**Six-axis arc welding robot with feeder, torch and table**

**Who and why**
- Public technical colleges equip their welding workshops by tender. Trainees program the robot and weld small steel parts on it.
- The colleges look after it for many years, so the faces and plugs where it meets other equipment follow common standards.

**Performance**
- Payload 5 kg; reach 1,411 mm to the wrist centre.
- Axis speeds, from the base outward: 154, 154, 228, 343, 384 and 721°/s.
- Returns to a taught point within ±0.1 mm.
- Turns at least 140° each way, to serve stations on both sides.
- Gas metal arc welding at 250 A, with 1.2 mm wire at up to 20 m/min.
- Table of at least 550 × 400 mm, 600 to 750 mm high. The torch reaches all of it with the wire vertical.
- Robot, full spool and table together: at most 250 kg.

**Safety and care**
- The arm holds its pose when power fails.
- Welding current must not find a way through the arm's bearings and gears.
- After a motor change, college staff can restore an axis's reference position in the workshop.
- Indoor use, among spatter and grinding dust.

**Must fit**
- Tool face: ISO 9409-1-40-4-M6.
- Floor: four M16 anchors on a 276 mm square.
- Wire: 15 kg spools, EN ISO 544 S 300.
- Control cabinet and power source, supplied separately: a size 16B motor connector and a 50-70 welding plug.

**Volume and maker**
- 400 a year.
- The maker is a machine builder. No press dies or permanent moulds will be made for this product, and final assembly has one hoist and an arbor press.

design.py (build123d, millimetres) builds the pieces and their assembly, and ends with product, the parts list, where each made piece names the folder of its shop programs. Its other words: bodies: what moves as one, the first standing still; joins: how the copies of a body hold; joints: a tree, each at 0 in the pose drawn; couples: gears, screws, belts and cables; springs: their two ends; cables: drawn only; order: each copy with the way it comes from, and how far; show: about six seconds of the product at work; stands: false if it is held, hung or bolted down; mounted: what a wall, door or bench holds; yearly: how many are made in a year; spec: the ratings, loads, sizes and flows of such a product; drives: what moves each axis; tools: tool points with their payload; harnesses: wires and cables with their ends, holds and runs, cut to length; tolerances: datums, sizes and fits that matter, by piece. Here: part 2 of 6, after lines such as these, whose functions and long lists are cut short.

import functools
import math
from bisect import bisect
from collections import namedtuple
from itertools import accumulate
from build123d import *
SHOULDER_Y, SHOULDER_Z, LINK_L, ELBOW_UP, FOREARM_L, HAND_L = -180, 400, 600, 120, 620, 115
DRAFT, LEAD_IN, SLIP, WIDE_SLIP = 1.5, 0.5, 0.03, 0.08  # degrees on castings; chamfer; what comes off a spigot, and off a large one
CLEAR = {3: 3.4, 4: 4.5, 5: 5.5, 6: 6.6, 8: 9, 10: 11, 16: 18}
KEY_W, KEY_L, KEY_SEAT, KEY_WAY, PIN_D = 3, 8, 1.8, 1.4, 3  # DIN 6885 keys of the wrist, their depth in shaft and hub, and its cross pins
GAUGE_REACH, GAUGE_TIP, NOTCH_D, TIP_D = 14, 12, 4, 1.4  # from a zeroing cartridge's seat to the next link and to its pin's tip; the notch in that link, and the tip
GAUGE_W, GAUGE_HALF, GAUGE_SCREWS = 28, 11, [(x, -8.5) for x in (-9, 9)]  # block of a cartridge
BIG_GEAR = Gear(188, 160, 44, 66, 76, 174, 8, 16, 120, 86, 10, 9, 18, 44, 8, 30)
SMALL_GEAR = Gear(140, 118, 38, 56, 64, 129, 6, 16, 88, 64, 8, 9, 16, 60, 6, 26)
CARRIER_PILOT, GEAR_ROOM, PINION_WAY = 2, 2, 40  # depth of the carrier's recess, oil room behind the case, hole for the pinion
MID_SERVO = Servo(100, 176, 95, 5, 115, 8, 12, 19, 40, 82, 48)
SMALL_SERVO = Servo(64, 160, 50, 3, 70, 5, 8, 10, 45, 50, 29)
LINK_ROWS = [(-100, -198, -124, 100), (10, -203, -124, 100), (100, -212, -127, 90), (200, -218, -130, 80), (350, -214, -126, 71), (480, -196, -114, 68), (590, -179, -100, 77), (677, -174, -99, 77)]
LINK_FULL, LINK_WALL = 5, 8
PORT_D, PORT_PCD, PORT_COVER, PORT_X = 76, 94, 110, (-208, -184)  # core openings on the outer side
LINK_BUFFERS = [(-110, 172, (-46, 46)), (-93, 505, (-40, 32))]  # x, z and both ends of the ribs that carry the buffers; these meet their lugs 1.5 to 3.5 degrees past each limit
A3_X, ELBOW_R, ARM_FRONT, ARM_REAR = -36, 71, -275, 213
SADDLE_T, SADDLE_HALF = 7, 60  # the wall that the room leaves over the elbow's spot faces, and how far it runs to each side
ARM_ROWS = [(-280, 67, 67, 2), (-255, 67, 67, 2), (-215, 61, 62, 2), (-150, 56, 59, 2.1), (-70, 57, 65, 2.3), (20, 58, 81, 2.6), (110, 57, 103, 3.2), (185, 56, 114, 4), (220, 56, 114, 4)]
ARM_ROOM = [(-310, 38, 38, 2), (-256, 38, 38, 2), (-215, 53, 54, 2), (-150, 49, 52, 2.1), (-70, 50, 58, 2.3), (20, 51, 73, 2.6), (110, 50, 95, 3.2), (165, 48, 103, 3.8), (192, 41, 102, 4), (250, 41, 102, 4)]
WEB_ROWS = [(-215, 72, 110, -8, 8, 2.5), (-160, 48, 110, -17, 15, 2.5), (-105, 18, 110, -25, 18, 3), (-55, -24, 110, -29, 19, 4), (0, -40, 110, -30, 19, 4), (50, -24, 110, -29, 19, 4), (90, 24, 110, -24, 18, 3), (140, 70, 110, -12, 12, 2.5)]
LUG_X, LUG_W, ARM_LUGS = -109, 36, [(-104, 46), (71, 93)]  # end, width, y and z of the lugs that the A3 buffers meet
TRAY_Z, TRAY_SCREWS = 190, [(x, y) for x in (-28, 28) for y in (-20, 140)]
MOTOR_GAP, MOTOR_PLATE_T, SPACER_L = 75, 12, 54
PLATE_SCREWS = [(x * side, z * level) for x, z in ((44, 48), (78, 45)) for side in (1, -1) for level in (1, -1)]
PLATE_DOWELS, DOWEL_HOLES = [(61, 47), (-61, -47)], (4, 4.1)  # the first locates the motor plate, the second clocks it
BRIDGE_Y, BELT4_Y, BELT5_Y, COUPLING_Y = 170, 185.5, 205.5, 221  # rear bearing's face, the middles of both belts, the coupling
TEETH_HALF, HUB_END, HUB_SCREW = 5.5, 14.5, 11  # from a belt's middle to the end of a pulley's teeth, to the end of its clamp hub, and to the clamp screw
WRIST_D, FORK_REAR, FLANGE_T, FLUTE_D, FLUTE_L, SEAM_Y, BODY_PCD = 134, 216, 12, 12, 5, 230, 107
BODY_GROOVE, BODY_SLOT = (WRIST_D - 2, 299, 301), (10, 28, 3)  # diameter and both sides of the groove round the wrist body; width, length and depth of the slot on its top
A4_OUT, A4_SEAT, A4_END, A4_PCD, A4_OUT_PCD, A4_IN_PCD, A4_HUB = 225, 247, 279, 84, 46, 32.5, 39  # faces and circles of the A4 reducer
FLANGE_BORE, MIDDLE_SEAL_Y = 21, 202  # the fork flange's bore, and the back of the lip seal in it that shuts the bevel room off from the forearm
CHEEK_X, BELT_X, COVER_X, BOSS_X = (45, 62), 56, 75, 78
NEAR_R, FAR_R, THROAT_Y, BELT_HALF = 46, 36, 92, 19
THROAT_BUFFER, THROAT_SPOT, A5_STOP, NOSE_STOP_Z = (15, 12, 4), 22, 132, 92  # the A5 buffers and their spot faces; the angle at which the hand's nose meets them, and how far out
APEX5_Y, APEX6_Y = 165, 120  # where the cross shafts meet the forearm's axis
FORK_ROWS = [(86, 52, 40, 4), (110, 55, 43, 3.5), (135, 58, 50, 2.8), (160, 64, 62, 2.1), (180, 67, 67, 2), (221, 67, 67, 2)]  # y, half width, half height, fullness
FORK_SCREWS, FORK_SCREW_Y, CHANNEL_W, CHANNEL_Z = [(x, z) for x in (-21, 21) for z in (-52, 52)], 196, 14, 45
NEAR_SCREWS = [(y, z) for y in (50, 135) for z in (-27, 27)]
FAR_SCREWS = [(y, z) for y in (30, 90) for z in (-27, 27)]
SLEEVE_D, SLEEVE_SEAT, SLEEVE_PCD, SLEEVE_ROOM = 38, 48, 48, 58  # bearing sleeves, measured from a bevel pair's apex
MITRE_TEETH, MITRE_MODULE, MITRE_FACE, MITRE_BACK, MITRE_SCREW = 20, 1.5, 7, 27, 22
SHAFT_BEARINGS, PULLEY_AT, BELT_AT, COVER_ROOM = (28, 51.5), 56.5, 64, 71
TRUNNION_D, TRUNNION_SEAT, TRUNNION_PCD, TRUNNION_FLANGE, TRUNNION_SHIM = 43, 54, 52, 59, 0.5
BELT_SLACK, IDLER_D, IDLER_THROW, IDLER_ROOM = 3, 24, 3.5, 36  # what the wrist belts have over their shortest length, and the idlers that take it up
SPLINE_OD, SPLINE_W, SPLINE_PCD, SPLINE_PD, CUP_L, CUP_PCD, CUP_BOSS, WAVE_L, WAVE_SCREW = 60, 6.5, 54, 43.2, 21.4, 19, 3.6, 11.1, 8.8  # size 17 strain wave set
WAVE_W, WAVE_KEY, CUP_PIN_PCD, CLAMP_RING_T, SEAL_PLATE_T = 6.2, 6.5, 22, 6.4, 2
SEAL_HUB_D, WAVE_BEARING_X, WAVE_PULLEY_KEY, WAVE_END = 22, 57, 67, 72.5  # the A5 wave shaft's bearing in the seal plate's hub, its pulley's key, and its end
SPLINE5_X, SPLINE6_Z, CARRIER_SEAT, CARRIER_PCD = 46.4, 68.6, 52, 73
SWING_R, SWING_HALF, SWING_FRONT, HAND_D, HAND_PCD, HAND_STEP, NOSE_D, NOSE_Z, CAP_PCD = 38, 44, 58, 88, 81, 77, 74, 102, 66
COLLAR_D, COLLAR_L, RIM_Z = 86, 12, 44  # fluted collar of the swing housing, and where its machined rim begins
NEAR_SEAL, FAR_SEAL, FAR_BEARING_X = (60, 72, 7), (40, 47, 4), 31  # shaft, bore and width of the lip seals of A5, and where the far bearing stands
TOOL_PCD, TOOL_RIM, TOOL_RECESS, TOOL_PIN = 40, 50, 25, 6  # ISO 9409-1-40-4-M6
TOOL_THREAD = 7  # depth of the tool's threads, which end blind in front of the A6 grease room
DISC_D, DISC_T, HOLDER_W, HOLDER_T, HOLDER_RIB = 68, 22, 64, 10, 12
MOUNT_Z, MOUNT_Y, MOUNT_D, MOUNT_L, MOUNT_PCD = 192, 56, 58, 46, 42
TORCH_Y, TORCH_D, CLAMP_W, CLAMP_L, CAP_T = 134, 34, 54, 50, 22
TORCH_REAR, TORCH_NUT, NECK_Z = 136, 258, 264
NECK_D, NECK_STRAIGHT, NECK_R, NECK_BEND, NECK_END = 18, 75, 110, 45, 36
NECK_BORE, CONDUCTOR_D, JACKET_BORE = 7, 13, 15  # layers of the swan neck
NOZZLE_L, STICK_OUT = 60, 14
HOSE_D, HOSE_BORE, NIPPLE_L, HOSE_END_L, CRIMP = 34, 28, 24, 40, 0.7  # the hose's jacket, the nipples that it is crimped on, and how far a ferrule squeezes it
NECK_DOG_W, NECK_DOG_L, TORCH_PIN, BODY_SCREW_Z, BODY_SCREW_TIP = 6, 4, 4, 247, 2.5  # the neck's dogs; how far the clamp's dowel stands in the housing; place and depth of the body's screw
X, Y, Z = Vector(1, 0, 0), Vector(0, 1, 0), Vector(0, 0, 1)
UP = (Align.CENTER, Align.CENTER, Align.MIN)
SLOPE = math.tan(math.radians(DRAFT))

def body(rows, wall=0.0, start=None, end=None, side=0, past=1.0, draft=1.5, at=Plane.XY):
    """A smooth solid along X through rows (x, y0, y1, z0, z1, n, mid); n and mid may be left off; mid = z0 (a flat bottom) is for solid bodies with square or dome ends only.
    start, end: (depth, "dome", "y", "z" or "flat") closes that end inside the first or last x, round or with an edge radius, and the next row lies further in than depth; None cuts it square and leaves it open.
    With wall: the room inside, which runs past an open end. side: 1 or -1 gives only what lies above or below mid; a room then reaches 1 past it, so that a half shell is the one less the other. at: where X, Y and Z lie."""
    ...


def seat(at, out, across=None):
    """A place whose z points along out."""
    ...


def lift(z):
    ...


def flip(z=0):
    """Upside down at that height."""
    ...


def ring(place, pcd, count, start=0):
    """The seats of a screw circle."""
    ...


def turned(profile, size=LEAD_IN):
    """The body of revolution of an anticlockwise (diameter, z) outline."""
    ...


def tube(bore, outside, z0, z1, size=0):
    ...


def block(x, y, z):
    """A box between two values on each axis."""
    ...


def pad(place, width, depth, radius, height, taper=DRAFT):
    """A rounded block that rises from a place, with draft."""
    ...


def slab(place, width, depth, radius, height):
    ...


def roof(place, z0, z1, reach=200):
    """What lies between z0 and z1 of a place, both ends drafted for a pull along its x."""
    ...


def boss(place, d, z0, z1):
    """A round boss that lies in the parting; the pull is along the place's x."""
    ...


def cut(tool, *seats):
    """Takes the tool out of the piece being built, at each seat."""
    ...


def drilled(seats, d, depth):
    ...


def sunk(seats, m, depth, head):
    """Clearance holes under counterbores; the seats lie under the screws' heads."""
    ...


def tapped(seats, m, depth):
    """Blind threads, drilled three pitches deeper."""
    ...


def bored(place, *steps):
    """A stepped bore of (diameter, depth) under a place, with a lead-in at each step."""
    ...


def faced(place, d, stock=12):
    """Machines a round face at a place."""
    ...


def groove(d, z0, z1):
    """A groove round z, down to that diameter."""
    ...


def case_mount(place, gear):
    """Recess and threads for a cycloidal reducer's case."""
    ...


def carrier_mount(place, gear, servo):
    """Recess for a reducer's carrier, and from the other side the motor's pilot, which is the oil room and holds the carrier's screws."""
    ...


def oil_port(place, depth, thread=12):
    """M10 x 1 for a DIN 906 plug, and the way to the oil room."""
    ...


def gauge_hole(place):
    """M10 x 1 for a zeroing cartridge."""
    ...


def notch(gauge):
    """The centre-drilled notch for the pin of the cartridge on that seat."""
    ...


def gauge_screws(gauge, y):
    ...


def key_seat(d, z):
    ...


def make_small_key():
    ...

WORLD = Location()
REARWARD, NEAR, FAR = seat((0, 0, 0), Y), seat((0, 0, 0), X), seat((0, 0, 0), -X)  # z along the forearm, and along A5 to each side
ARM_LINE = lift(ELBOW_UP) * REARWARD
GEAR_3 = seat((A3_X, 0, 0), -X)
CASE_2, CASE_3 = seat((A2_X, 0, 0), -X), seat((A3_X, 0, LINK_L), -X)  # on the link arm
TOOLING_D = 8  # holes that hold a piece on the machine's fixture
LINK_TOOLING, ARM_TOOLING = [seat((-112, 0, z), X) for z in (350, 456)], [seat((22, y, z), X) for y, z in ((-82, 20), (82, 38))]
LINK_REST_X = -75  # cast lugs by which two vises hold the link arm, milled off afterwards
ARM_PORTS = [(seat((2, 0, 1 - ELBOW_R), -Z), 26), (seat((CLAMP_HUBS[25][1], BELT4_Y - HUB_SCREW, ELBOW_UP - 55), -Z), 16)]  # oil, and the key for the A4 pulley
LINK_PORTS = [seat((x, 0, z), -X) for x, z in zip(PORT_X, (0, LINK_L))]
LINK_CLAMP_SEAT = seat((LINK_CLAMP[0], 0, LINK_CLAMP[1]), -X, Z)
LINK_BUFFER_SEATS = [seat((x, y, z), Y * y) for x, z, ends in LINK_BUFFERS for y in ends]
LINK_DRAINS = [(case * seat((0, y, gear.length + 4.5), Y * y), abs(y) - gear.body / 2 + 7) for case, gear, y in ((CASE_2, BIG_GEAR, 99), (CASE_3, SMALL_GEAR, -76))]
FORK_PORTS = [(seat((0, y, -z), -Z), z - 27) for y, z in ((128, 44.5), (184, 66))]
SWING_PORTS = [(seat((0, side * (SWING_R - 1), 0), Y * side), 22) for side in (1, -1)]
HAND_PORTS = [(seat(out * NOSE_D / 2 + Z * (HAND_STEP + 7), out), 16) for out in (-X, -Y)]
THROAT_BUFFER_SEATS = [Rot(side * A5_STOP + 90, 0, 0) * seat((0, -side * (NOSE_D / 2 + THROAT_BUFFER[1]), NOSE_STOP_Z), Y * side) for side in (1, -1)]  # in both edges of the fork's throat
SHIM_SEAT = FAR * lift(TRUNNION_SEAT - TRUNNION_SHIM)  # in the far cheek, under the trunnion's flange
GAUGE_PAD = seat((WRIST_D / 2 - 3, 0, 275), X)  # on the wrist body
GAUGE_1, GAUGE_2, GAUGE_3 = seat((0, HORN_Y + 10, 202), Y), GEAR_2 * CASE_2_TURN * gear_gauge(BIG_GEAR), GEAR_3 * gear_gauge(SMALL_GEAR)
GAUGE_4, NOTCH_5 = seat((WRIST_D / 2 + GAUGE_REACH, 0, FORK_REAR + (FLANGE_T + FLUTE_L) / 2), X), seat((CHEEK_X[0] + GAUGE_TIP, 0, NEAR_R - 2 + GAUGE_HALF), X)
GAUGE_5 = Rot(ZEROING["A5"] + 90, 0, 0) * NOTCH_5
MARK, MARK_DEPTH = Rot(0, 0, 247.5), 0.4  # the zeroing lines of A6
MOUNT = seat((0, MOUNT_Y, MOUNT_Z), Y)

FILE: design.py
# ======== Link arm

@functools.cache
def link_casting():
    """Outer body with its stock, and the room inside with its two openings."""
    rows = [(z, outer, inner, -half, half, LINK_FULL, 0) for z, outer, inner, half in LINK_ROWS]
    form = dict(start=(LINK_ROWS[0][3], "y"), end=(LINK_ROWS[-1][3], "y"), at=Plane.ZX)
    hubs = [boss(at, gear.flange + 4, gear.seat - 6, gear.seat + 25) for at, gear in ((CASE_2, BIG_GEAR), (CASE_3, SMALL_GEAR))]
    rims = [boss(at, PORT_COVER + 2, -20, 4) for at in LINK_PORTS]
    studs = [boss(seat(LINK_CLAMP_SEAT.position, -X), 36, -22, 3)]
    with BuildPart() as outer:
        add(body(rows, **form))
        add(hubs + rims + studs + [boss(seat(at.position, Plane(at).z_dir, Y), 22, -12, 0) for at, depth in LINK_DRAINS])
        add([pad(seat((LINK_REST_X - high / 2, 0, z), Y * side), high, 14, 3, 48, 1.1) for z, high in ((0, 45), (LINK_L, 19)) for side in (1, -1)])
        for x, z, ends in LINK_BUFFERS:
            add([pad(seat((x - 8, 0, z), Y * y), 42, 26, 8, abs(y) + 3) for y in ends])
        cut(pad(Pos(-7, 0, 0), 50, 34, 8.5, 40, -DRAFT), *LINK_BUFFER_SEATS)
    with BuildPart() as room:
        add(body(rows, LINK_WALL, **form))
        cut(hubs + rims + studs)
        cut(pad(Pos(-7, 0, -6), 62, 46, 14, 46, -DRAFT), *LINK_BUFFER_SEATS)
        add([boss(at, PORT_D, -30, 45) for at in LINK_PORTS])
    return outer.part, room.part


def make_link_arm():
    outer, room = link_casting()
    with BuildPart() as link:
        add(outer)
        cut(room)
        for at, gear in ((CASE_2, BIG_GEAR), (CASE_3, SMALL_GEAR)):
            faced(at * flip(gear.seat), gear.flange + 6, 50)
            case_mount(at, gear)
        for at in LINK_PORTS:
            faced(at, PORT_COVER + 4)
            tapped(ring(at, PORT_PCD, 4, 45), 5, 12)
        faced(LINK_CLAMP_SEAT, 700, 4)  # with the crown, on which it lies to be machined
        for at, depth in LINK_DRAINS:
            oil_port(at, depth)
        tapped([LINK_CLAMP_SEAT, *LINK_BUFFER_SEATS], 6, 11)
        drilled(LINK_TOOLING, TOOLING_D, 102)
    return link.part


def make_link_cover():
    with BuildPart() as cover:
        Cylinder(PORT_COVER / 2, 2, align=UP)
        drilled(ring(lift(2), PORT_PCD, 4, 45), CLEAR[5], 2)
    return cover.part


# ======== Forearm

def arm_rows(rows):
    return [(y, ELBOW_UP - high, ELBOW_UP + high, -wide, wide, full, 0) for y, high, wide, full in rows]


@functools.cache
def forearm_casting():
    """Outer body with its stock, and the room for shafts and belts."""
    motor_x, d = A3_X + SMALL_GEAR.wall, 2 * ELBOW_R
    ribs = [pad(seat((0, y, TRAY_Z - 11), X * side), 26, 32, 5, 42) for y in sorted({y for x, y in TRAY_SCREWS}) for side in (1, -1)]
    with BuildPart() as outer:
        add(body(arm_rows(ARM_ROWS), at=Plane.YZ) & roof(ARM_LINE, ARM_FRONT - 4.5, ARM_REAR + 5.5))
        add(body([(*row, 0) for row in WEB_ROWS], at=Plane.YZ))
        add(NEAR * turned([(0, A3_X - 5), (d - 14, A3_X - 5), (d - 2, A3_X + 2), (d, 0), (d - 1.5, motor_x + 3), (0, motor_x + 3)], 0))
        add(ribs)
        add([pad(seat((0, y, z), -X), LUG_W, LUG_W, 15, 3 - LUG_X) for y, z in ARM_LUGS])
        add(pad(seat((0, ELBOW_R - 7, 0), -X), 26, GAUGE_W + 6, 5, 5 - A3_X))  # seat of the gauge block
    with BuildPart() as room:
        add(body(arm_rows(ARM_ROOM), at=Plane.YZ) & roof(ARM_LINE, ARM_FRONT - 33, ARM_REAR + 35))
        cut(ribs)
        waist, flare = d + 2 * SADDLE_T, 2 * SADDLE_HALF * SLOPE
        cut(NEAR * turned([(0, -SADDLE_HALF), (waist + flare, -SADDLE_HALF), (waist, 0), (waist + flare, SADDLE_HALF), (0, SADDLE_HALF)], 0))  # saddle over the elbow
        cut([slab(Pos(0, BRIDGE_Y - 7, 50), 56, 12, 5, 140), ARM_LINE * tube(0, 48, BRIDGE_Y - 6, BRIDGE_Y + 3)])  # bridge for the rear bearing
        cut(slab(Pos(0, BRIDGE_Y + 1, 50), 56, 28, 5, 29))  # its foot, which takes a plug
    return outer.part, room.part


def make_forearm():
    outer, room = forearm_casting()
    front = ARM_LINE * flip(ARM_FRONT)
    with BuildPart() as arm:
        add(outer)
        cut(room)
        faced(GEAR_3 * lift(CARRIER_PILOT), 2 * ELBOW_R - 4, 70)
        cut(block((50, 82), (-20, 20), (CARRIER_PILOT, 10)), GEAR_3)
        tapped(gauge_screws(GAUGE_3, -GAUGE_HALF), 4, 8.5)
        faced(GEAR_3 * flip(-SMALL_GEAR.wall), 2 * ELBOW_R, 70)
        carrier_mount(GEAR_3, SMALL_GEAR, MID_SERVO)
        for at, depth in ARM_PORTS:
            oil_port(at, depth)
        faced(front, 150)
        bored(front, (84, 6))
        tapped(ring(front, BODY_PCD, 8, 22.5), 6, 14)
        faced(ARM_LINE * lift(ARM_REAR), 260)
        tapped([ARM_LINE * Pos(x, z, ARM_REAR) for x, z in PLATE_SCREWS], 5, 11)
        drilled([ARM_LINE * Pos(x, z, ARM_REAR) for x, z in PLATE_DOWELS], 4, 6)
        faced(ARM_LINE * lift(BRIDGE_Y), 52, 5)
        bored(ARM_LINE * lift(BRIDGE_Y), (37, 7), (33, 14))
        cut(block((-50, 50), (-40, 160), (TRAY_Z, TRAY_Z + 10)))
        tapped([Pos(x, y, TRAY_Z) for x, y in TRAY_SCREWS], 8, 15)
        faced(seat((LUG_X, 0, ELBOW_UP), -X), 500)  # the lugs and a flat at the rear, on which it lies to be machined
        drilled(ARM_TOOLING, TOOLING_D, 52)
    return arm.part


def make_motor_plate():
    y, high, wide, full = ARM_ROWS[-1]
    with BuildPart() as plate:
        with BuildSketch():
            RectangleRounded(2 * wide, 2 * high, 44)
        extrude(amount=MOTOR_PLATE_T)
        for x in (-MOTOR_GAP, 0, MOTOR_GAP):
            bored(Pos(x, 0, MOTOR_PLATE_T), (SMALL_SERVO.pilot + (2 if x else 0), MOTOR_PLATE_T))  # the outer motors shift 0.9 either way on M4 screws, to tighten their belts
            drilled(ring(Pos(x, 0, MOTOR_PLATE_T), SMALL_SERVO.pcd, 4, 45), 4 if x else SMALL_SERVO.screw, MOTOR_PLATE_T)
        drilled([Pos(x, z, MOTOR_PLATE_T) for x, z in PLATE_SCREWS], CLEAR[5], MOTOR_PLATE_T)
        for (x, z), d in zip(PLATE_DOWELS, DOWEL_HOLES):
            drilled([Pos(x, z, 0) * flip()], d, 7)
    return plate.part


SPACER_PROFILE = [(40, -3), (SMALL_SERVO.pilot - SLIP, -3), (SMALL_SERVO.pilot - SLIP, 0), (79, 0), (79, SPACER_L), (SMALL_SERVO.pilot, SPACER_L), (SMALL_SERVO.pilot, 8), (40, 8)]


def make_motor_spacer():
    with BuildPart() as spacer:
        add(turned(SPACER_PROFILE))
        drilled(ring(lift(SPACER_L), SMALL_SERVO.pcd, 4, 45), 5.8, SPACER_L)
    return spacer.part


# The three nested shafts: bore, diameter, front and rear end (from the wrist centre). Each tube carries the next shaft in sealed needle bearings, at its ends and deep inside,
# which puts the first whirling speed of the set at 8100 rpm against 6010 in use
# The outer tube drives its reducer by two tangs, in a short land that lets it tilt and slide; its rear bearing locates it
TANG_W, TANG_L, TANG_FLOAT, SHAFT_FLANGE_T = 8, 6, 1, 12
LONG_SHAFTS = {4: (20, 25, A4_END + TANG_FLOAT, FOREARM_L + BELT4_Y + 10.5), 5: (11, 15, APEX5_Y + 11, FOREARM_L + BELT5_Y + HUB_END), 6: (0, 8, THROAT_Y + 5, FOREARM_L + COUPLING_Y + 12)}
NEEDLE_SEATS = {4: (21, 204), 5: (12, 117)}  # diameter and depth to which each tube is reamed from both ends
SEAT_ENDS = {axis: (LONG_SHAFTS[axis][2] + depth, LONG_SHAFTS[axis][3] - depth) for axis, (d, depth) in NEEDLE_SEATS.items()}
NEEDLES = {4: ("HK1516", 16, [SEAT_ENDS[4][0] - 18, FOREARM_L + BELT4_Y - TEETH_HALF]),  # kind, width, and where each begins
           5: ("HK0812", 12, [SEAT_ENDS[5][0] - 14, SEAT_ENDS[5][1] + 2, 198, FOREARM_L + BELT5_Y - 6])}
JOURNAL_D = 7  # of the inner shaft, whose shoulder sets its mitre gear


def long_shaft(axis, apex=None):
    """apex: that of the mitre gear which is pinned to it."""
    bore, d, front, rear = LONG_SHAFTS[axis]
    with BuildPart() as shaft:
        add(tube(bore, d, front, rear))
        if bore:
            wide, depth = NEEDLE_SEATS[axis]
            cut(turned([(0, -depth - 0.3 * wide), (wide, -depth), (wide, 1), (0, 1)], 0), flip(front), lift(rear))
        else:
            cut(tube(JOURNAL_D, d, front, front + 5))
        chamfer([face.outer_wire().edge() for face in (shaft.faces().sort_by(Axis.Z)[k] for k in (0, -1))], 0.3)
        if apex:
            drilled([seat((d / 2, 0, apex + MITRE_SCREW), X)], PIN_D, d)
    return shaft.part


def make_outer_shaft():
    bore, d, front, rear = LONG_SHAFTS[4]
    with BuildPart() as shaft:
        add(long_shaft(4))
        cut(block((TANG_W / 2 - SLIP, d), (-d, d), (front, front + TANG_L)), *ring(WORLD, 0, 2))
    return shaft.part


def make_middle_shaft():
    return long_shaft(5, APEX5_Y)


def make_inner_shaft():
    return long_shaft(6, APEX6_Y)


SHAFT_FLANGE_PROFILE = [(A4_HUB, -2), (44, -2), (44, SHAFT_FLANGE_T), (LONG_SHAFTS[4][1] + SLIP, SHAFT_FLANGE_T), (LONG_SHAFTS[4][1] + SLIP, TANG_L), (19, TANG_L), (19, 0), (A4_HUB, 0)]


def make_shaft_flange():
    with BuildPart() as flange:
        add(turned(SHAFT_FLANGE_PROFILE))
        with BuildSketch():  # slot for the tangs
            SlotCenterToCenter(LONG_SHAFTS[4][1] - 1, TANG_W, rotation=90)
        extrude(amount=TANG_L + 0.5, mode=Mode.SUBTRACT)
        drilled(ring(lift(SHAFT_FLANGE_T), A4_IN_PCD, 6), CLEAR[3], SHAFT_FLANGE_T)
    return flange.part


# ======== Wrist

BODY_END = FOREARM_L + ARM_FRONT
WRIST_BODY_PROFILE = [(120, SEAM_Y), (WRIST_D, SEAM_Y), (WRIST_D, BODY_END - 30), (WRIST_D - 3, BODY_END - 28), (WRIST_D - 3, BODY_END), (84 - WIDE_SLIP, BODY_END),
                      (84 - WIDE_SLIP, BODY_END + 5), (74, BODY_END + 5), (74, A4_SEAT), (120, A4_SEAT)]
BODY_TOP = seat((0, -WRIST_D / 2, 265), -Y)


def make_wrist_body():
    with BuildPart() as housing:
        add(turned(WRIST_BODY_PROFILE))
        groove(*BODY_GROOVE)
        wide, long, deep = BODY_SLOT
        cut(slab(BODY_TOP * lift(-deep), wide, long, 4.5, deep + 1))
        tapped(ring(flip(A4_SEAT), A4_PCD, 12), 3, 9)
        sunk(ring(flip(BODY_END - 48), BODY_PCD, 8, 22.5), 6, 48, 52)
        cut(block((-30, 30), (-20, 20), (0, 10)), GAUGE_PAD)
        tapped([GAUGE_PAD * Pos(0, y, 0) for y in (-13, 13)], 4, 8)
    return housing.part


def make_gauge_plate():
    """Carries the A4 zeroing cartridge over the rim of the fork flange."""
    gauge = GAUGE_PAD.inverse() * GAUGE_4
    front, top = gauge.position.Y - GAUGE_HALF, gauge.position.Z
    with BuildPart() as plate:
        add([slab(WORLD, 52, 38, 6, 10), slab(Pos(0, (front + 19) / 2, 0), 18, 19 - front, 6, top)])
        fillet(plate.edges().filter_by(Axis.Z).filter_by(lambda e: abs(e.center().X) < 10 and abs(e.center().Y + 19) < 1), 5.5)
        cut(block((-30, 30), (front, -19), (0, top - GAUGE_TIP)))
        sunk([Pos(0, y, 10) for y in (-13, 13)], 4, 10, 8)
        gauge_hole(gauge)
    return plate.part


FORK_FLANGE_PROFILE = [(24, APEX5_Y + MITRE_BACK), (34, APEX5_Y + MITRE_BACK), (34, FORK_REAR - 4), (70 - SLIP, FORK_REAR - 4), (70 - SLIP, FORK_REAR), (WRIST_D, FORK_REAR), (WRIST_D, FORK_REAR + FLANGE_T),
                       (100, FORK_REAR + FLANGE_T), (100, A4_SEAT - 9), (92, A4_SEAT - 9), (92, FORK_REAR + FLANGE_T), (62, FORK_REAR + FLANGE_T), (62, A4_OUT), (FLANGE_BORE, A4_OUT),
                       (FLANGE_BORE, APEX5_Y + MITRE_BACK + 5), (24, APEX5_Y + MITRE_BACK + 5)]


def make_fork_flange():
    with BuildPart() as flange:
        add(turned(FORK_FLANGE_PROFILE))
        drilled(ring(flip(FORK_REAR - 4), A4_OUT_PCD, 8), CLEAR[4], 14)
        drilled([Pos(x, z, 0) * flip(FORK_REAR) for x, z in FORK_SCREWS], 6, FLANGE_T)
        cut(tube(0, FLUTE_D, FORK_REAR, FORK_REAR + FLUTE_L), *ring(WORLD, WRIST_D + 6, 16, 11.25))  # flutes in the rim
        notch(GAUGE_4)
    return flange.part


def pitch_r(teeth):
    return teeth * 3 / math.pi / 2


def idler_seat(span):
    """Where an idler stands in the cheek when its belt is taut."""
    return Pos(span / 2, round(math.sqrt(BELT_SLACK * span / 2) - pitch_r(30) - 0.8 - IDLER_D / 2, 1), BELT_X)


def idler_screw(span):
    return idler_seat(span) * Pos(-IDLER_THROW, 0, 0)


def cheek(place, front_r, length, rear_r, z0, z1):
    """The outline round both pulleys of a wrist belt, between two heights."""
    lean = math.asin((front_r - rear_r) / length)
    s, c = math.sin(lean), math.cos(lean)
    with BuildPart() as piece:
        with BuildSketch(Plane.XY.offset(z0)):
            with BuildLine():
                front = ThreePointArc((front_r * s, front_r * c), (-front_r, 0), (front_r * s, -front_r * c))
                rear = ThreePointArc((length + rear_r * s, -rear_r * c), (length + rear_r, 0), (length + rear_r * s, rear_r * c))
                Line(front @ 1, rear @ 0)
                Line(rear @ 1, front @ 0)
            make_face()
        extrude(amount=z1 - z0)
    return place * piece.part


@functools.cache
def fork_casting():
    """Outer body with its stock, and the room of the bevel gears."""
    inner, outer_x = CHEEK_X
    with BuildPart() as outer:
        add(body([(y, -wide, wide, -high, high, full, 0) for y, wide, high, full in FORK_ROWS], at=Plane((0, 0, 0), x_dir=Y, z_dir=Z)) & roof(seat((0, 0, 0), Y, Z), THROAT_Y - 4, FORK_REAR + 4.5))
        for side, r, length in ((X, NEAR_R, APEX5_Y), (-X, FAR_R, APEX6_Y)):
            add(cheek(seat((0, 0, 0), side), r, length, FAR_R, inner - 5, outer_x + 5) & roof(seat((0, 0, 0), side, Z), inner - 3.5, outer_x + 3.5, 250))
    room = REARWARD * turned([(0, THROAT_Y + 12), (46, THROAT_Y + 12), (62, THROAT_Y + 22), (64, FORK_REAR + 70), (0, FORK_REAR + 78)], 0)
    return outer.part, room

def make_fork():
    outer, room = fork_casting()
    inner, outer_x = CHEEK_X
    with BuildPart() as fork:
        add(outer)
        cut(room)
        cut(slab(Pos(0, THROAT_Y - 100, -60), 2 * inner, 200, 11, 120))
        faced(REARWARD * lift(FORK_REAR), 150)
        bored(REARWARD * lift(FORK_REAR), (70, 6))
        faced(REARWARD * lift(THROAT_Y + 10), 38, 3)
        bored(REARWARD * lift(THROAT_Y + 10), (14, 5), (12, 6.5))
        for side, apex, screws in ((NEAR, APEX5_Y, NEAR_SCREWS), (FAR, APEX6_Y, FAR_SCREWS)):
            cut(block((-60, APEX5_Y + FAR_R + 2), (-70, 70), (outer_x, 80)), side)
            cut(block((0, apex), (-BELT_HALF, BELT_HALF), (BELT_X, 80)), side)
            faced(side * idler_screw(apex), IDLER_ROOM)
            drilled([side * idler_screw(apex)], 4, BELT_X - inner)
            faced(side * Pos(apex, 0, SLEEVE_SEAT), SLEEVE_ROOM, 20)
            bored(side * Pos(apex, 0, SLEEVE_SEAT), (SLEEVE_D, 32))
            tapped(ring(side * Pos(apex, 0, SLEEVE_SEAT), SLEEVE_PCD, 4, 45), 4, 9)
            tapped([side * Pos(y, z, outer_x) for y, z in screws], 4, 9)
        faced(NEAR * lift(CARRIER_SEAT), 81, 20)
        bored(NEAR * lift(CARRIER_SEAT), (64, 8))
        drilled(ring(NEAR * lift(CARRIER_SEAT), CARRIER_PCD, 8), 3, 8)
        faced(SHIM_SEAT, TRUNNION_FLANGE + 2, 20)
        bored(SHIM_SEAT, (TRUNNION_D, 10))
        drilled(ring(SHIM_SEAT, TRUNNION_PCD, 4), 4, 10)
        cut(block((-20, 20), (-GAUGE_HALF, 0), (-20, 20)), GAUGE_5)
        tapped(gauge_screws(GAUGE_5, -GAUGE_HALF), 4, 8.5)
        for at, depth in FORK_PORTS:
            faced(at, 18, 8)
            oil_port(at, depth, 10)
        for at in THROAT_BUFFER_SEATS:
            faced(at, THROAT_SPOT)
        tapped(THROAT_BUFFER_SEATS, 4, 7)
        for x, z in FORK_SCREWS:  # channels for the screws' heads and their driver
            cut(slab(seat((x, FORK_SCREW_Y - 50, math.copysign(CHANNEL_Z, z)), Z * math.copysign(1, z)), CHANNEL_W + 4, 100, 3.5, 30))
        drilled([seat((x, FORK_SCREW_Y, z), -Y) for x, z in FORK_SCREWS], CLEAR[6], FORK_REAR - FORK_SCREW_Y)
    return fork.part


COVER_EDGE, HUB_CAP_D, KIDNEY_R, KIDNEY_L, KIDNEY_W, KIDNEY_DEPTH = 4, 78, 28.5, 26, 14, 5
HUB_CAP_SEATS = ring(lift(BOSS_X - KIDNEY_DEPTH), 2 * KIDNEY_R, 4, 45)
HUB_CAP_PROFILE = [(0, COVER_ROOM), (HUB_CAP_D - WIDE_SLIP, COVER_ROOM), (HUB_CAP_D - WIDE_SLIP, BOSS_X), (0, BOSS_X)]
HUB_CAP_GROOVE = (HUB_CAP_D - 2.4, COVER_ROOM + 1, COVER_ROOM + 3)  # diameter and both sides of the groove for the cap's O-ring


def belt_cover(front_r, length, screws, half=BELT_HALF):
    with BuildPart() as cover:
        add(cheek(WORLD, front_r - 1, length, FAR_R - 1, CHEEK_X[1], COVER_X))
        fillet(cover.edges().group_by(Axis.Z)[-1], COVER_EDGE)
        with BuildSketch(Plane.XY.offset(CHEEK_X[1])):
            with Locations((length / 2, 0)):
                SlotCenterToCenter(length, 2 * half)
            with Locations(idler_screw(length) * lift(-BELT_X)):
                Circle(IDLER_ROOM / 2)
        extrude(amount=COVER_ROOM - CHEEK_X[1], mode=Mode.SUBTRACT)
        sunk([Pos(y, z, COVER_X - 5) for y, z in screws], 4, 10, 6)
    return cover.part


def make_near_cover():
    with BuildPart() as cover:
        add(belt_cover(NEAR_R, APEX5_Y, NEAR_SCREWS, BELT_HALF - 2))
        bored(lift(COVER_X), (HUB_CAP_D, COVER_X - COVER_ROOM))
        drilled(HUB_CAP_SEATS, 3, BOSS_X - CHEEK_X[1])
    return cover.part


def make_hub_cap():
    """Shuts the opening over the A5 pulley, with an O-ring on its rim; its four screws lie in pockets."""
    with BuildPart() as cap:
        add(turned(HUB_CAP_PROFILE))
        groove(*HUB_CAP_GROOVE)
        with BuildSketch(Plane.XY.offset(BOSS_X)):
            with PolarLocations(KIDNEY_R, 4, 45):
                SlotOverall(KIDNEY_L, KIDNEY_W, rotation=90)
        extrude(amount=-KIDNEY_DEPTH, mode=Mode.SUBTRACT)
        drilled(HUB_CAP_SEATS, CLEAR[3], BOSS_X - COVER_ROOM)
        faced(flip(WAVE_END + 2), 24)  # clears the wave shaft
    return cap.part


def make_far_cover():
    return belt_cover(FAR_R, APEX6_Y, FAR_SCREWS)


def sleeve_bore():
    """Both seats of a cross shaft's bearings, with that of its lip seal between them."""
    first, second = SHAFT_BEARINGS
    return [(19, PULLEY_AT), (19, second), (17, second), (17, first + 5), (19, first + 5), (19, first)]


SLEEVE_PROFILE = [(SLEEVE_D - SLIP, SHAFT_BEARINGS[0]), (SLEEVE_D - SLIP, SLEEVE_SEAT), (56, SLEEVE_SEAT), (56, SLEEVE_SEAT + 4), (27, SLEEVE_SEAT + 4), (27, PULLEY_AT), *sleeve_bore()]
TRUNNION_JOURNAL = 34.98  # g6, so that it slides into its bearing
TRUNNION_PROFILE = [(33, SHAFT_BEARINGS[0]), (TRUNNION_JOURNAL, FAR_BEARING_X - 0.5), (TRUNNION_JOURNAL, FAR_BEARING_X + 7), (38, FAR_BEARING_X + 7), (FAR_SEAL[0], FAR_BEARING_X + 9), (FAR_SEAL[0], CHEEK_X[0]),
                    (TRUNNION_D - SLIP, CHEEK_X[0]), (TRUNNION_D - SLIP, TRUNNION_SEAT), (TRUNNION_FLANGE, TRUNNION_SEAT), (TRUNNION_FLANGE, PULLEY_AT), *sleeve_bore()]
CROSS_SHAFT_PROFILE = [(0, 11), (10, 11), (10, MITRE_BACK), (12.5, MITRE_BACK), (12.5, SHAFT_BEARINGS[0]), (10, SHAFT_BEARINGS[0]), (10, 70), (0, 70)]
HAND_SHAFT_PROFILE = [*CROSS_SHAFT_PROFILE[:6], (10, PULLEY_AT - 0.1), (8, PULLEY_AT - 0.1), (8, SPLINE6_Z), (0, SPLINE6_Z)]
PILOT_BEARING_X = SPLINE5_X - CUP_L + CUP_BOSS + 1
PILOT_JOURNAL = 4.98  # f7, so that it slides into its bearing, which no anvil can back; the bearing in the seal plate locates the shaft
WAVE_SHAFT_PROFILE = [(0, PILOT_BEARING_X), (PILOT_JOURNAL, PILOT_BEARING_X), (PILOT_JOURNAL, PILOT_BEARING_X + 5), (6.6, PILOT_BEARING_X + 5), (6.6, 40), (8, 40),
                      (8, SPLINE5_X + WAVE_W), (10, SPLINE5_X + WAVE_W), (10, WAVE_END), (0, WAVE_END)]
SEAL_PLATE_X = (SPLINE5_X + SPLINE_W, SPLINE5_X + SPLINE_W + SEAL_PLATE_T)
SEAL_PLATE_PROFILE = [(17, SEAL_PLATE_X[0] + 0.5), (46, SEAL_PLATE_X[0] + 0.5), (46, SEAL_PLATE_X[0]), (SPLINE_OD - 0.01, SEAL_PLATE_X[0]), (SPLINE_OD - 0.01, SEAL_PLATE_X[1]), (46, SEAL_PLATE_X[1]), (46, PULLEY_AT),
                      (SEAL_HUB_D, PULLEY_AT), (SEAL_HUB_D, WAVE_BEARING_X + 5), (19, WAVE_BEARING_X + 5), (19, WAVE_BEARING_X), (17, WAVE_BEARING_X)]
ECCENTRIC_L = 10.5
ECCENTRIC_PROFILE = [(0, 0), (17, 0), (17, BELT_AT - 5 - BELT_X), (15, BELT_AT - 5 - BELT_X), (15, ECCENTRIC_L), (0, ECCENTRIC_L)]


def make_bearing_sleeve():
    with BuildPart() as sleeve:
        add(turned(SLEEVE_PROFILE))
        drilled(ring(lift(SLEEVE_SEAT + 4), SLEEVE_PCD, 4, 45), CLEAR[4], 4)
    return sleeve.part


def make_trunnion():
    with BuildPart() as trunnion:
        add(turned(TRUNNION_PROFILE))
        drilled(ring(lift(PULLEY_AT), TRUNNION_PCD, 4), CLEAR[4], PULLEY_AT - TRUNNION_SEAT)
    return trunnion.part


def make_trunnion_shim():
    """Picked at assembly from thicknesses of 0.1 to 0.7, in steps of 0.05; the nominal one is drawn."""
    with BuildPart() as shim:
        add(tube(TRUNNION_D + 0.4, TRUNNION_FLANGE, 0, TRUNNION_SHIM))
        drilled(ring(lift(TRUNNION_SHIM), TRUNNION_PCD, 4), CLEAR[4], TRUNNION_SHIM)
    return shim.part


def make_cross_shaft():
    with BuildPart() as shaft:
        add(turned(CROSS_SHAFT_PROFILE))
        cut(make_small_key(), key_seat(10, MITRE_SCREW), key_seat(10, BELT_AT))
    return shaft.part


def make_hand_shaft():
    with BuildPart() as shaft:
        add(turned(HAND_SHAFT_PROFILE))
        cut(make_small_key(), key_seat(10, MITRE_SCREW), key_seat(8, SPLINE6_Z - WAVE_KEY))
    return shaft.part


def make_wave_shaft():
    with BuildPart() as shaft:
        add(turned(WAVE_SHAFT_PROFILE))
        cut(make_small_key(), key_seat(8, SPLINE5_X + WAVE_W - WAVE_KEY), key_seat(10, WAVE_PULLEY_KEY))
    return shaft.part


def make_seal_plate():
    """Carries the wave shaft under its belt, and shuts the grease of the A5 reducer off. Its rim is centred in the same bore as the circular spline."""
    with BuildPart() as plate:
        add(turned(SEAL_PLATE_PROFILE))
        drilled(ring(lift(SEAL_PLATE_X[1]), SPLINE_PCD, 12), CLEAR[3], SEAL_PLATE_T)
    return plate.part


def make_idler_eccentric():
    """A pin in its small hole swings it about its screw until the belt is taut; the screw then clamps it."""
    with BuildPart() as eccentric:
        add(turned(ECCENTRIC_PROFILE))
        drilled([Pos(-IDLER_THROW, 0, ECCENTRIC_L)], CLEAR[4], ECCENTRIC_L)
        drilled([Pos(4, 0, ECCENTRIC_L)], 2.5, ECCENTRIC_L)
    return eccentric.part


CARRIER_JOURNAL = 49.97  # f6, so that it slides into its bearing, which no anvil can back; medium-strength retaining compound takes up the play
SPLINE_CARRIER_PROFILE = [(45, 28), (CARRIER_JOURNAL, 28), (CARRIER_JOURNAL, 35), (54, 35), (54, 36), (NEAR_SEAL[0] - 2, 36), (NEAR_SEAL[0], 37.5), (NEAR_SEAL[0], SWING_HALF), (64 - SLIP, SWING_HALF),
                          (64 - SLIP, CARRIER_SEAT), (79, CARRIER_SEAT), (79, BELT_X), (SPLINE_OD, BELT_X), (SPLINE_OD, SPLINE5_X), (45, SPLINE5_X)]


def make_spline_carrier():
    """Holds the circular spline of A5 in the near cheek, and is the journal of the swing housing."""
    with BuildPart() as carrier:
        add(turned(SPLINE_CARRIER_PROFILE))
        tapped(ring(lift(SPLINE5_X), SPLINE_PCD, 12), 3, 6.5)
        drilled(ring(lift(BELT_X), CARRIER_PCD, 8), CLEAR[3], 4)
    return carrier.part


CLAMP_RING_PROFILE = [(0, -9), (11 - SLIP, -9), (11 - SLIP, 0), (27, 0), (27, CLAMP_RING_T), (11, CLAMP_RING_T), (11, 1), (8.5, 1), (8.5, 0), (0, 0)]


def cup_dowels(place):
    """Two spring pins, which give to the scatter of the holes, share a flexspline's torque with its six screws."""
    return ring(place, CUP_PIN_PCD, 2, 90)


def make_clamp_ring():
    """Centres and clamps a flexspline; on A5 it holds the wave shaft's pilot bearing."""
    with BuildPart() as clamp:
        add(turned(CLAMP_RING_PROFILE))
        drilled(ring(lift(CLAMP_RING_T), CUP_PCD, 6), CLEAR[5], CLAMP_RING_T)
    return clamp.part


COLLAR_FLUTES, NOTCH_SPOT = ring(NEAR * lift(SWING_HALF - FLUTE_L), COLLAR_D + 7, 16, 146.25)[:12], 10


@functools.cache
def swing_casting():
    """Outer body with its stock, and the cores of its three bores. A6 lies along z, A5 along x."""
    along_a6 = seat((0, 0, 0), Z, Y)
    with BuildPart() as outer:
        add([boss(NEAR, 2 * SWING_R, -SWING_HALF - 3, SWING_HALF), boss(NEAR, COLLAR_D, SWING_HALF - COLLAR_L, SWING_HALF + 3)])
        add(turned([(0, 0), (68, 0), (72, RIM_Z - 7), (HAND_D + 4, RIM_Z + 3), (HAND_D + 5, SWING_FRONT + 5), (0, SWING_FRONT + 5)], 0) & roof(along_a6, -10, SWING_FRONT + 3))
    with BuildPart() as room:
        add(boss(NEAR, 28, -SWING_HALF - 28, 13))
        add(boss(along_a6, 26, 0, SWING_FRONT + 28))
    return outer.part, room.part, boss(NEAR, 56, 31, SWING_HALF + 35)


def make_swing_housing():
    outer, room, cup = swing_casting()
    with BuildPart() as swing:
        add(outer)
        cut([room, cup])
        for side in (NEAR, FAR):
            faced(side * lift(SWING_HALF), COLLAR_D + 1)
        cut(tube(HAND_D, HAND_D + 20, RIM_Z, SWING_FRONT + 6))
        for at in COLLAR_FLUTES:
            faced(at, FLUTE_D)
        bored(NEAR * lift(SWING_HALF), (NEAR_SEAL[1], NEAR_SEAL[2] + 1), (65, SWING_HALF - 28), (60, SWING_HALF - SPLINE5_X + CUP_L), (11, 30))
        floor = NEAR * lift(SPLINE5_X - CUP_L)
        drilled(ring(floor, CUP_PCD, 6), 5, 10)
        drilled(cup_dowels(floor), PIN_D, 4.5)
        drilled([floor * Pos(0, 20, 0)], 4.5, 10)  # grease way from the mitre gears to the A5 reducer
        bored(FAR * lift(SWING_HALF), (FAR_SEAL[1], SWING_HALF - FAR_BEARING_X), (43, SWING_HALF - 27), (34, SWING_HALF + 17))
        faced(lift(SWING_FRONT), 100)
        bored(lift(SWING_FRONT), (68, 3), (SLEEVE_ROOM, SWING_FRONT - SLEEVE_SEAT), (SLEEVE_D, SWING_FRONT - 27), (33, SWING_FRONT))
        tapped(ring(lift(SLEEVE_SEAT), SLEEVE_PCD, 4, 45), 4, 9)
        tapped(ring(lift(SWING_FRONT), HAND_PCD, 12, 15), 3, 7)
        for at, depth in SWING_PORTS:
            oil_port(at, depth)
        faced(NOTCH_5 * lift(-GAUGE_REACH), NOTCH_SPOT)
        notch(NOTCH_5)
    return swing.part


CAP_Z, CAP_NIP = NOSE_Z - 1.5, 0.2  # the cap centres on the split outer ring and clamps it, clear of the housing
HAND_HOUSING_PROFILE = [(SPLINE_OD, SWING_FRONT - 2.5), (68 - SLIP, SWING_FRONT - 2.5), (68 - SLIP, SWING_FRONT), (HAND_D, SWING_FRONT), (HAND_D, HAND_STEP), (NOSE_D, HAND_STEP), (NOSE_D, CAP_Z - CAP_NIP),
                        (55, CAP_Z - CAP_NIP), (55, NOSE_Z - 10), (46, NOSE_Z - 10), (46, SPLINE6_Z), (SPLINE_OD, SPLINE6_Z)]
BEARING_CAP_PROFILE = [(51, NOSE_Z), (55, NOSE_Z), (55, CAP_Z), (NOSE_D, CAP_Z), (NOSE_D, NOSE_Z + 8), (58, NOSE_Z + 8), (58, NOSE_Z + 3), (51, NOSE_Z + 3)]
CAP_MARK, FLANGE_MARK = (30, NOSE_D / 2, NOSE_Z + 8), (TOOL_RIM / 2 - 4, TOOL_RIM / 2, HAND_L)  # from and to what radius, and on which face
OUTPUT_WASHER_PROFILE = [(11.5, SPLINE6_Z + CUP_L), (38, SPLINE6_Z + CUP_L), (38, NOSE_Z - 10), (11.5, NOSE_Z - 10)]
TOOL_FLANGE_PROFILE = [(0, NOSE_Z - 6), (11, NOSE_Z - 6), (11, NOSE_Z - 9.9), (30, NOSE_Z - 9.9), (30, NOSE_Z), (41, NOSE_Z), (41, NOSE_Z + 0.5), (TOOL_RIM, NOSE_Z + 0.5), (TOOL_RIM, HAND_L),
                       (TOOL_RECESS, HAND_L), (TOOL_RECESS, HAND_L - 6), (0, HAND_L - 6)]


def mark(inner, outer, z):
    """An engraved line."""
    half = MARK_DEPTH * math.sqrt(0.5)
    cut(block((inner, outer + 1), (-half, half), (-half, half)), MARK * lift(z) * Rot(45, 0, 0))


def make_hand_housing():
    with BuildPart() as housing:
        add(turned(HAND_HOUSING_PROFILE))
        drilled(ring(lift(HAND_STEP), HAND_PCD, 12, 15), CLEAR[3], HAND_STEP - SWING_FRONT)
        tapped(ring(flip(SPLINE6_Z), SPLINE_PCD, 12), 3, 6.5)
        tapped(ring(lift(CAP_Z - CAP_NIP), CAP_PCD, 8), 3, 7)
        for at, depth in HAND_PORTS:
            oil_port(at, depth, 10)
    return housing.part


def make_bearing_cap():
    with BuildPart() as cap:
        add(turned(BEARING_CAP_PROFILE))
        sunk(ring(lift(NOSE_Z + 4.5), CAP_PCD, 8), 3, 7, 4)
        mark(*CAP_MARK)
    return cap.part


def make_output_washer():
    with BuildPart() as washer:
        add(turned(OUTPUT_WASHER_PROFILE, 0))
        drilled(ring(lift(NOSE_Z - 10), CUP_PCD, 6), CLEAR[5], 2)
        drilled(cup_dowels(lift(NOSE_Z - 10)), PIN_D + 0.1, 2)
    return washer.part


def make_tool_flange():
    with BuildPart() as flange:  # ISO 9409-1-40-4-M6
        add(turned(TOOL_FLANGE_PROFILE))
        tapped(ring(lift(HAND_L), TOOL_PCD, 4, 45), 6, TOOL_THREAD)
        drilled([Pos(0, TOOL_PCD / 2, HAND_L)], TOOL_PIN, 6)
        tapped(ring(flip(NOSE_Z - 9.9), CUP_PCD, 6), 5, 9)
        drilled(cup_dowels(flip(NOSE_Z - 9.9)), PIN_D, 6.5)
        mark(*FLANGE_MARK)
    return flange.part


# ======== Torch

DISC_END = HAND_L + DISC_T
INSULATING_DISC_PROFILE = [(0, HAND_L - 4), (TOOL_RECESS - 0.05, HAND_L - 4), (TOOL_RECESS - 0.05, HAND_L), (DISC_D, HAND_L), (DISC_D, DISC_END), (0, DISC_END)]
HOLDER_SCREWS = [(x, y) for x in (-26, 26) for y in (-8, 8)]
CLAMP_SCREWS = [(x, MOUNT_Z + z) for x in (-22, 22) for z in (-7, 7)]
DISC_SEATS = ring(lift(HAND_L + 4), TOOL_PCD, 4, 45)
# Only the body, the neck's conductor, the diffuser and the tip are live, and all lie inside insulation. The nut draws the neck in by its jacket's collar until the conductor bears in the body.
# Two dogs on that collar clock the neck in the housing, a dowel clocks the housing in its clamp, and a plastic screw pegs the body
CLAMP_END, HOUSING_NOSE, NOSE_THREAD, BODY_D, BODY_Z, CONDUCTOR_Z = MOUNT_Z + CLAMP_L / 2, TORCH_NUT + 16, 30, 20, (230, 266), 252
NECK_COLLAR = (HOUSING_NOSE + 0.5, HOUSING_NOSE + 6)
TORCH_DOWEL, TORCH_NIPPLE, BODY_SCREW = seat((0, -TORCH_D / 2, MOUNT_Z), Y), flip(TORCH_REAR + NIPPLE_L), seat((BODY_D / 2, 0, BODY_SCREW_Z), X)
PEG_HOLE = 5.1
NIPPLE_GROOVES = [(HOSE_BORE - 2, z, z + 3) for z in (4, 10.5, 17)]  # from either end of a nipple
TORCH_HOUSING_PROFILE = [(16, TORCH_REAR), (HOSE_BORE, TORCH_REAR), (HOSE_BORE, TORCH_REAR + NIPPLE_L), (TORCH_D, TORCH_REAR + NIPPLE_L),
                         (TORCH_D, CLAMP_END), (54, CLAMP_END), (54, CLAMP_END + 16), (44, CLAMP_END + 20), (44, TORCH_NUT - 8), (34, TORCH_NUT - 6), (34, TORCH_NUT - 1),
                         (NOSE_THREAD - 2.3, TORCH_NUT - 1), (NOSE_THREAD - 2.3, TORCH_NUT + 2), (NOSE_THREAD, TORCH_NUT + 2), (NOSE_THREAD, HOUSING_NOSE), (BODY_D, HOUSING_NOSE), (BODY_D, BODY_Z[0]), (16, BODY_Z[0])]
TORCH_BODY_PROFILE = [(CONDUCTOR_D, BODY_Z[0]), (BODY_D - 0.1, BODY_Z[0]), (BODY_D - 0.1, BODY_Z[1]), (CONDUCTOR_D, BODY_Z[1]), (CONDUCTOR_D, CONDUCTOR_Z), (NECK_BORE, CONDUCTOR_Z),
                      (NECK_BORE, BODY_Z[0] + 14), (CONDUCTOR_D, BODY_Z[0] + 14)]
FERRULE_BORE, FERRULE_D = HOSE_D + 0.2, 39  # before it is crimped
HOSE_FERRULE_PROFILE = [(FERRULE_BORE, 0), (FERRULE_D, 0), (FERRULE_D, NIPPLE_L), (FERRULE_BORE, NIPPLE_L)]
TORCH_NUT_PROFILE = [(NOSE_THREAD, TORCH_NUT), (39, TORCH_NUT), (39, TORCH_NUT + 22), (34, TORCH_NUT + 27), (NECK_D + 0.5, TORCH_NUT + 27), (NECK_D + 0.5, NECK_COLLAR[1]),
                     (NOSE_THREAD - 1.5, NECK_COLLAR[1]), (NOSE_THREAD - 1.5, HOUSING_NOSE + 1.75), (NOSE_THREAD, HOUSING_NOSE + 1)]
NECK_SLEEVE_PROFILE = [(26, TORCH_NUT + 30), (36, TORCH_NUT + 30), (36, TORCH_NUT + 56), (30, TORCH_NUT + 62), (NECK_D + 0.2, TORCH_NUT + 62), (NECK_D + 0.2, TORCH_NUT + 54), (26, TORCH_NUT + 54)]
NECK_NOSE, NOZZLE_THREAD, NOZZLE_WAY = 14, 18, (17, 42)  # how far the neck reaches into the nozzle; the nozzle's M18 x 1, and diameter and end of its drilled gas room
DIFFUSER_PROFILE = [(5, 2), (10, 2), (10, NECK_NOSE - 2), (8.6, NECK_NOSE - 2), (8.6, NECK_NOSE), (12, NECK_NOSE), (12, NECK_NOSE + 5), (14, NECK_NOSE + 5), (14, 20.5), (11, 22), (11, 36), (6, 36), (6, 27), (5, 26.5)]
NOZZLE_PROFILE = [(NOZZLE_THREAD, 2), (22, 2), (22, NOZZLE_L - 22), (17, NOZZLE_L), (14.5, NOZZLE_L), (14.5, NOZZLE_WAY[1] + 0.75), NOZZLE_WAY, (NOZZLE_WAY[0], 17.5), (NOZZLE_THREAD, 17)]


def make_insulating_disc():
    with BuildPart() as disc:
        add(turned(INSULATING_DISC_PROFILE))
        drilled(DISC_SEATS, CLEAR[6], 5)
        cut(tube(0, 13, 0, DISC_T), *DISC_SEATS)
        drilled([Pos(0, TOOL_PCD / 2, 0) * flip(HAND_L)], TOOL_PIN, 7)
        tapped([Pos(x, y, DISC_END) for x, y in HOLDER_SCREWS], 5, 11)
    return disc.part


def make_torch_holder():
    """A ribbed angle from the flange to the collision mount."""
    with BuildPart() as holder:
        with BuildSketch(Plane.YZ):
            Polygon((-30, DISC_END), (MOUNT_Y - 20, DISC_END), (MOUNT_Y, DISC_END + 20), (MOUNT_Y, MOUNT_Z + 28), (MOUNT_Y - 12, MOUNT_Z + 28), (MOUNT_Y - 12, MOUNT_Z - 27), (18, DISC_END + HOLDER_T), (-30, DISC_END + HOLDER_T), align=None)
            fillet(vertices().filter_by(lambda v: 0 < v.X < MOUNT_Y - 1 and DISC_END + 1 < v.Y < MOUNT_Z), 12)
        extrude(amount=HOLDER_W / 2, both=True)
        with BuildSketch(Plane.YZ):  # rib
            Polygon((-22, DISC_END + 1), (18, DISC_END + 1), (MOUNT_Y - 1, MOUNT_Z - 27), (MOUNT_Y - 1, MOUNT_Z + 28), (MOUNT_Y - 12, MOUNT_Z + 28), (-30, DISC_END + HOLDER_T), align=None)
        extrude(amount=HOLDER_RIB / 2, both=True)
        drilled([Pos(x, y, DISC_END + HOLDER_T) for x, y in HOLDER_SCREWS], CLEAR[5], HOLDER_T)
        drilled(ring(MOUNT, MOUNT_PCD, 4, 45), CLEAR[5], 12)
    return holder.part


def clamp_half(y0, y1):
    with BuildPart() as half:
        add(slab(Pos(0, (y0 + y1) / 2, MOUNT_Z - CLAMP_L / 2), CLAMP_W, y1 - y0, 1, CLAMP_L))
        drilled([Pos(0, TORCH_Y, CLAMP_END)], TORCH_D, CLAMP_L)
    return half.part


def make_clamp_seat():
    with BuildPart() as half:
        add(clamp_half(MOUNT_Y + MOUNT_L, TORCH_Y - 0.5))
        sunk(ring(MOUNT * lift(MOUNT_L + 6), MOUNT_PCD, 4, 45), 5, 6, 26)
        tapped([seat((x, TORCH_Y - 0.5, z), Y) for x, z in CLAMP_SCREWS], 5, 11)
        drilled([Pos(0, TORCH_Y, 0) * TORCH_DOWEL], 6, 12 - TORCH_PIN)
    return half.part


def make_clamp_cap():
    with BuildPart() as half:
        add(clamp_half(TORCH_Y + 0.5, TORCH_Y + CAP_T))
        drilled([seat((x, TORCH_Y + CAP_T, z), Y) for x, z in CLAMP_SCREWS], CLEAR[5], CAP_T)
    return half.part


def nipple_grooves(start):
    return [(d, start + z0, start + z1) for d, z0, z1 in NIPPLE_GROOVES]


def make_torch_housing():
    with BuildPart() as housing:
        add(turned(TORCH_HOUSING_PROFILE))
        for sizes in nipple_grooves(TORCH_REAR):
            groove(*sizes)
        cut(block((-NECK_DOG_W / 2, NECK_DOG_W / 2), (-NOSE_THREAD, NOSE_THREAD), (HOUSING_NOSE - NECK_DOG_L, HOUSING_NOSE)))
        drilled([BODY_SCREW * lift(12)], 5, 13)
        drilled([TORCH_DOWEL * flip()], 6, TORCH_PIN + 0.5)
    return housing.part


def make_torch_body():
    with BuildPart() as core:
        add(turned(TORCH_BODY_PROFILE))
        cut(turned([(0, -BODY_SCREW_TIP - 0.3 * PEG_HOLE), (PEG_HOLE, -BODY_SCREW_TIP), (PEG_HOLE, 1), (0, 1)], 0), BODY_SCREW)
    return core.part


def make_hose_ferrule():
    """As crimped on the hose's jacket."""
    bore = HOSE_D - 2 * CRIMP
    return tube(bore, round(math.sqrt(FERRULE_D ** 2 - FERRULE_BORE ** 2 + bore ** 2), 1), 0, NIPPLE_L, LEAD_IN)


def make_torch_nut():
    with BuildPart() as nut:
        add(turned(TORCH_NUT_PROFILE))
        cut([block((18 * side, 25 * side), (-20, 20), (TORCH_NUT, TORCH_NUT + 30)) for side in (1, -1)])  # 36 across flats
    return nut.part


def make_neck_sleeve():
    return turned(NECK_SLEEVE_PROFILE)


def make_gas_diffuser():
    with BuildPart() as diffuser:
        add(turned(DIFFUSER_PROFILE))
        drilled([seat((6, 0, NECK_NOSE + 10), X)], 2.5, 12)
    return diffuser.part


def make_gas_nozzle():
    return turned(NOZZLE_PROFILE)
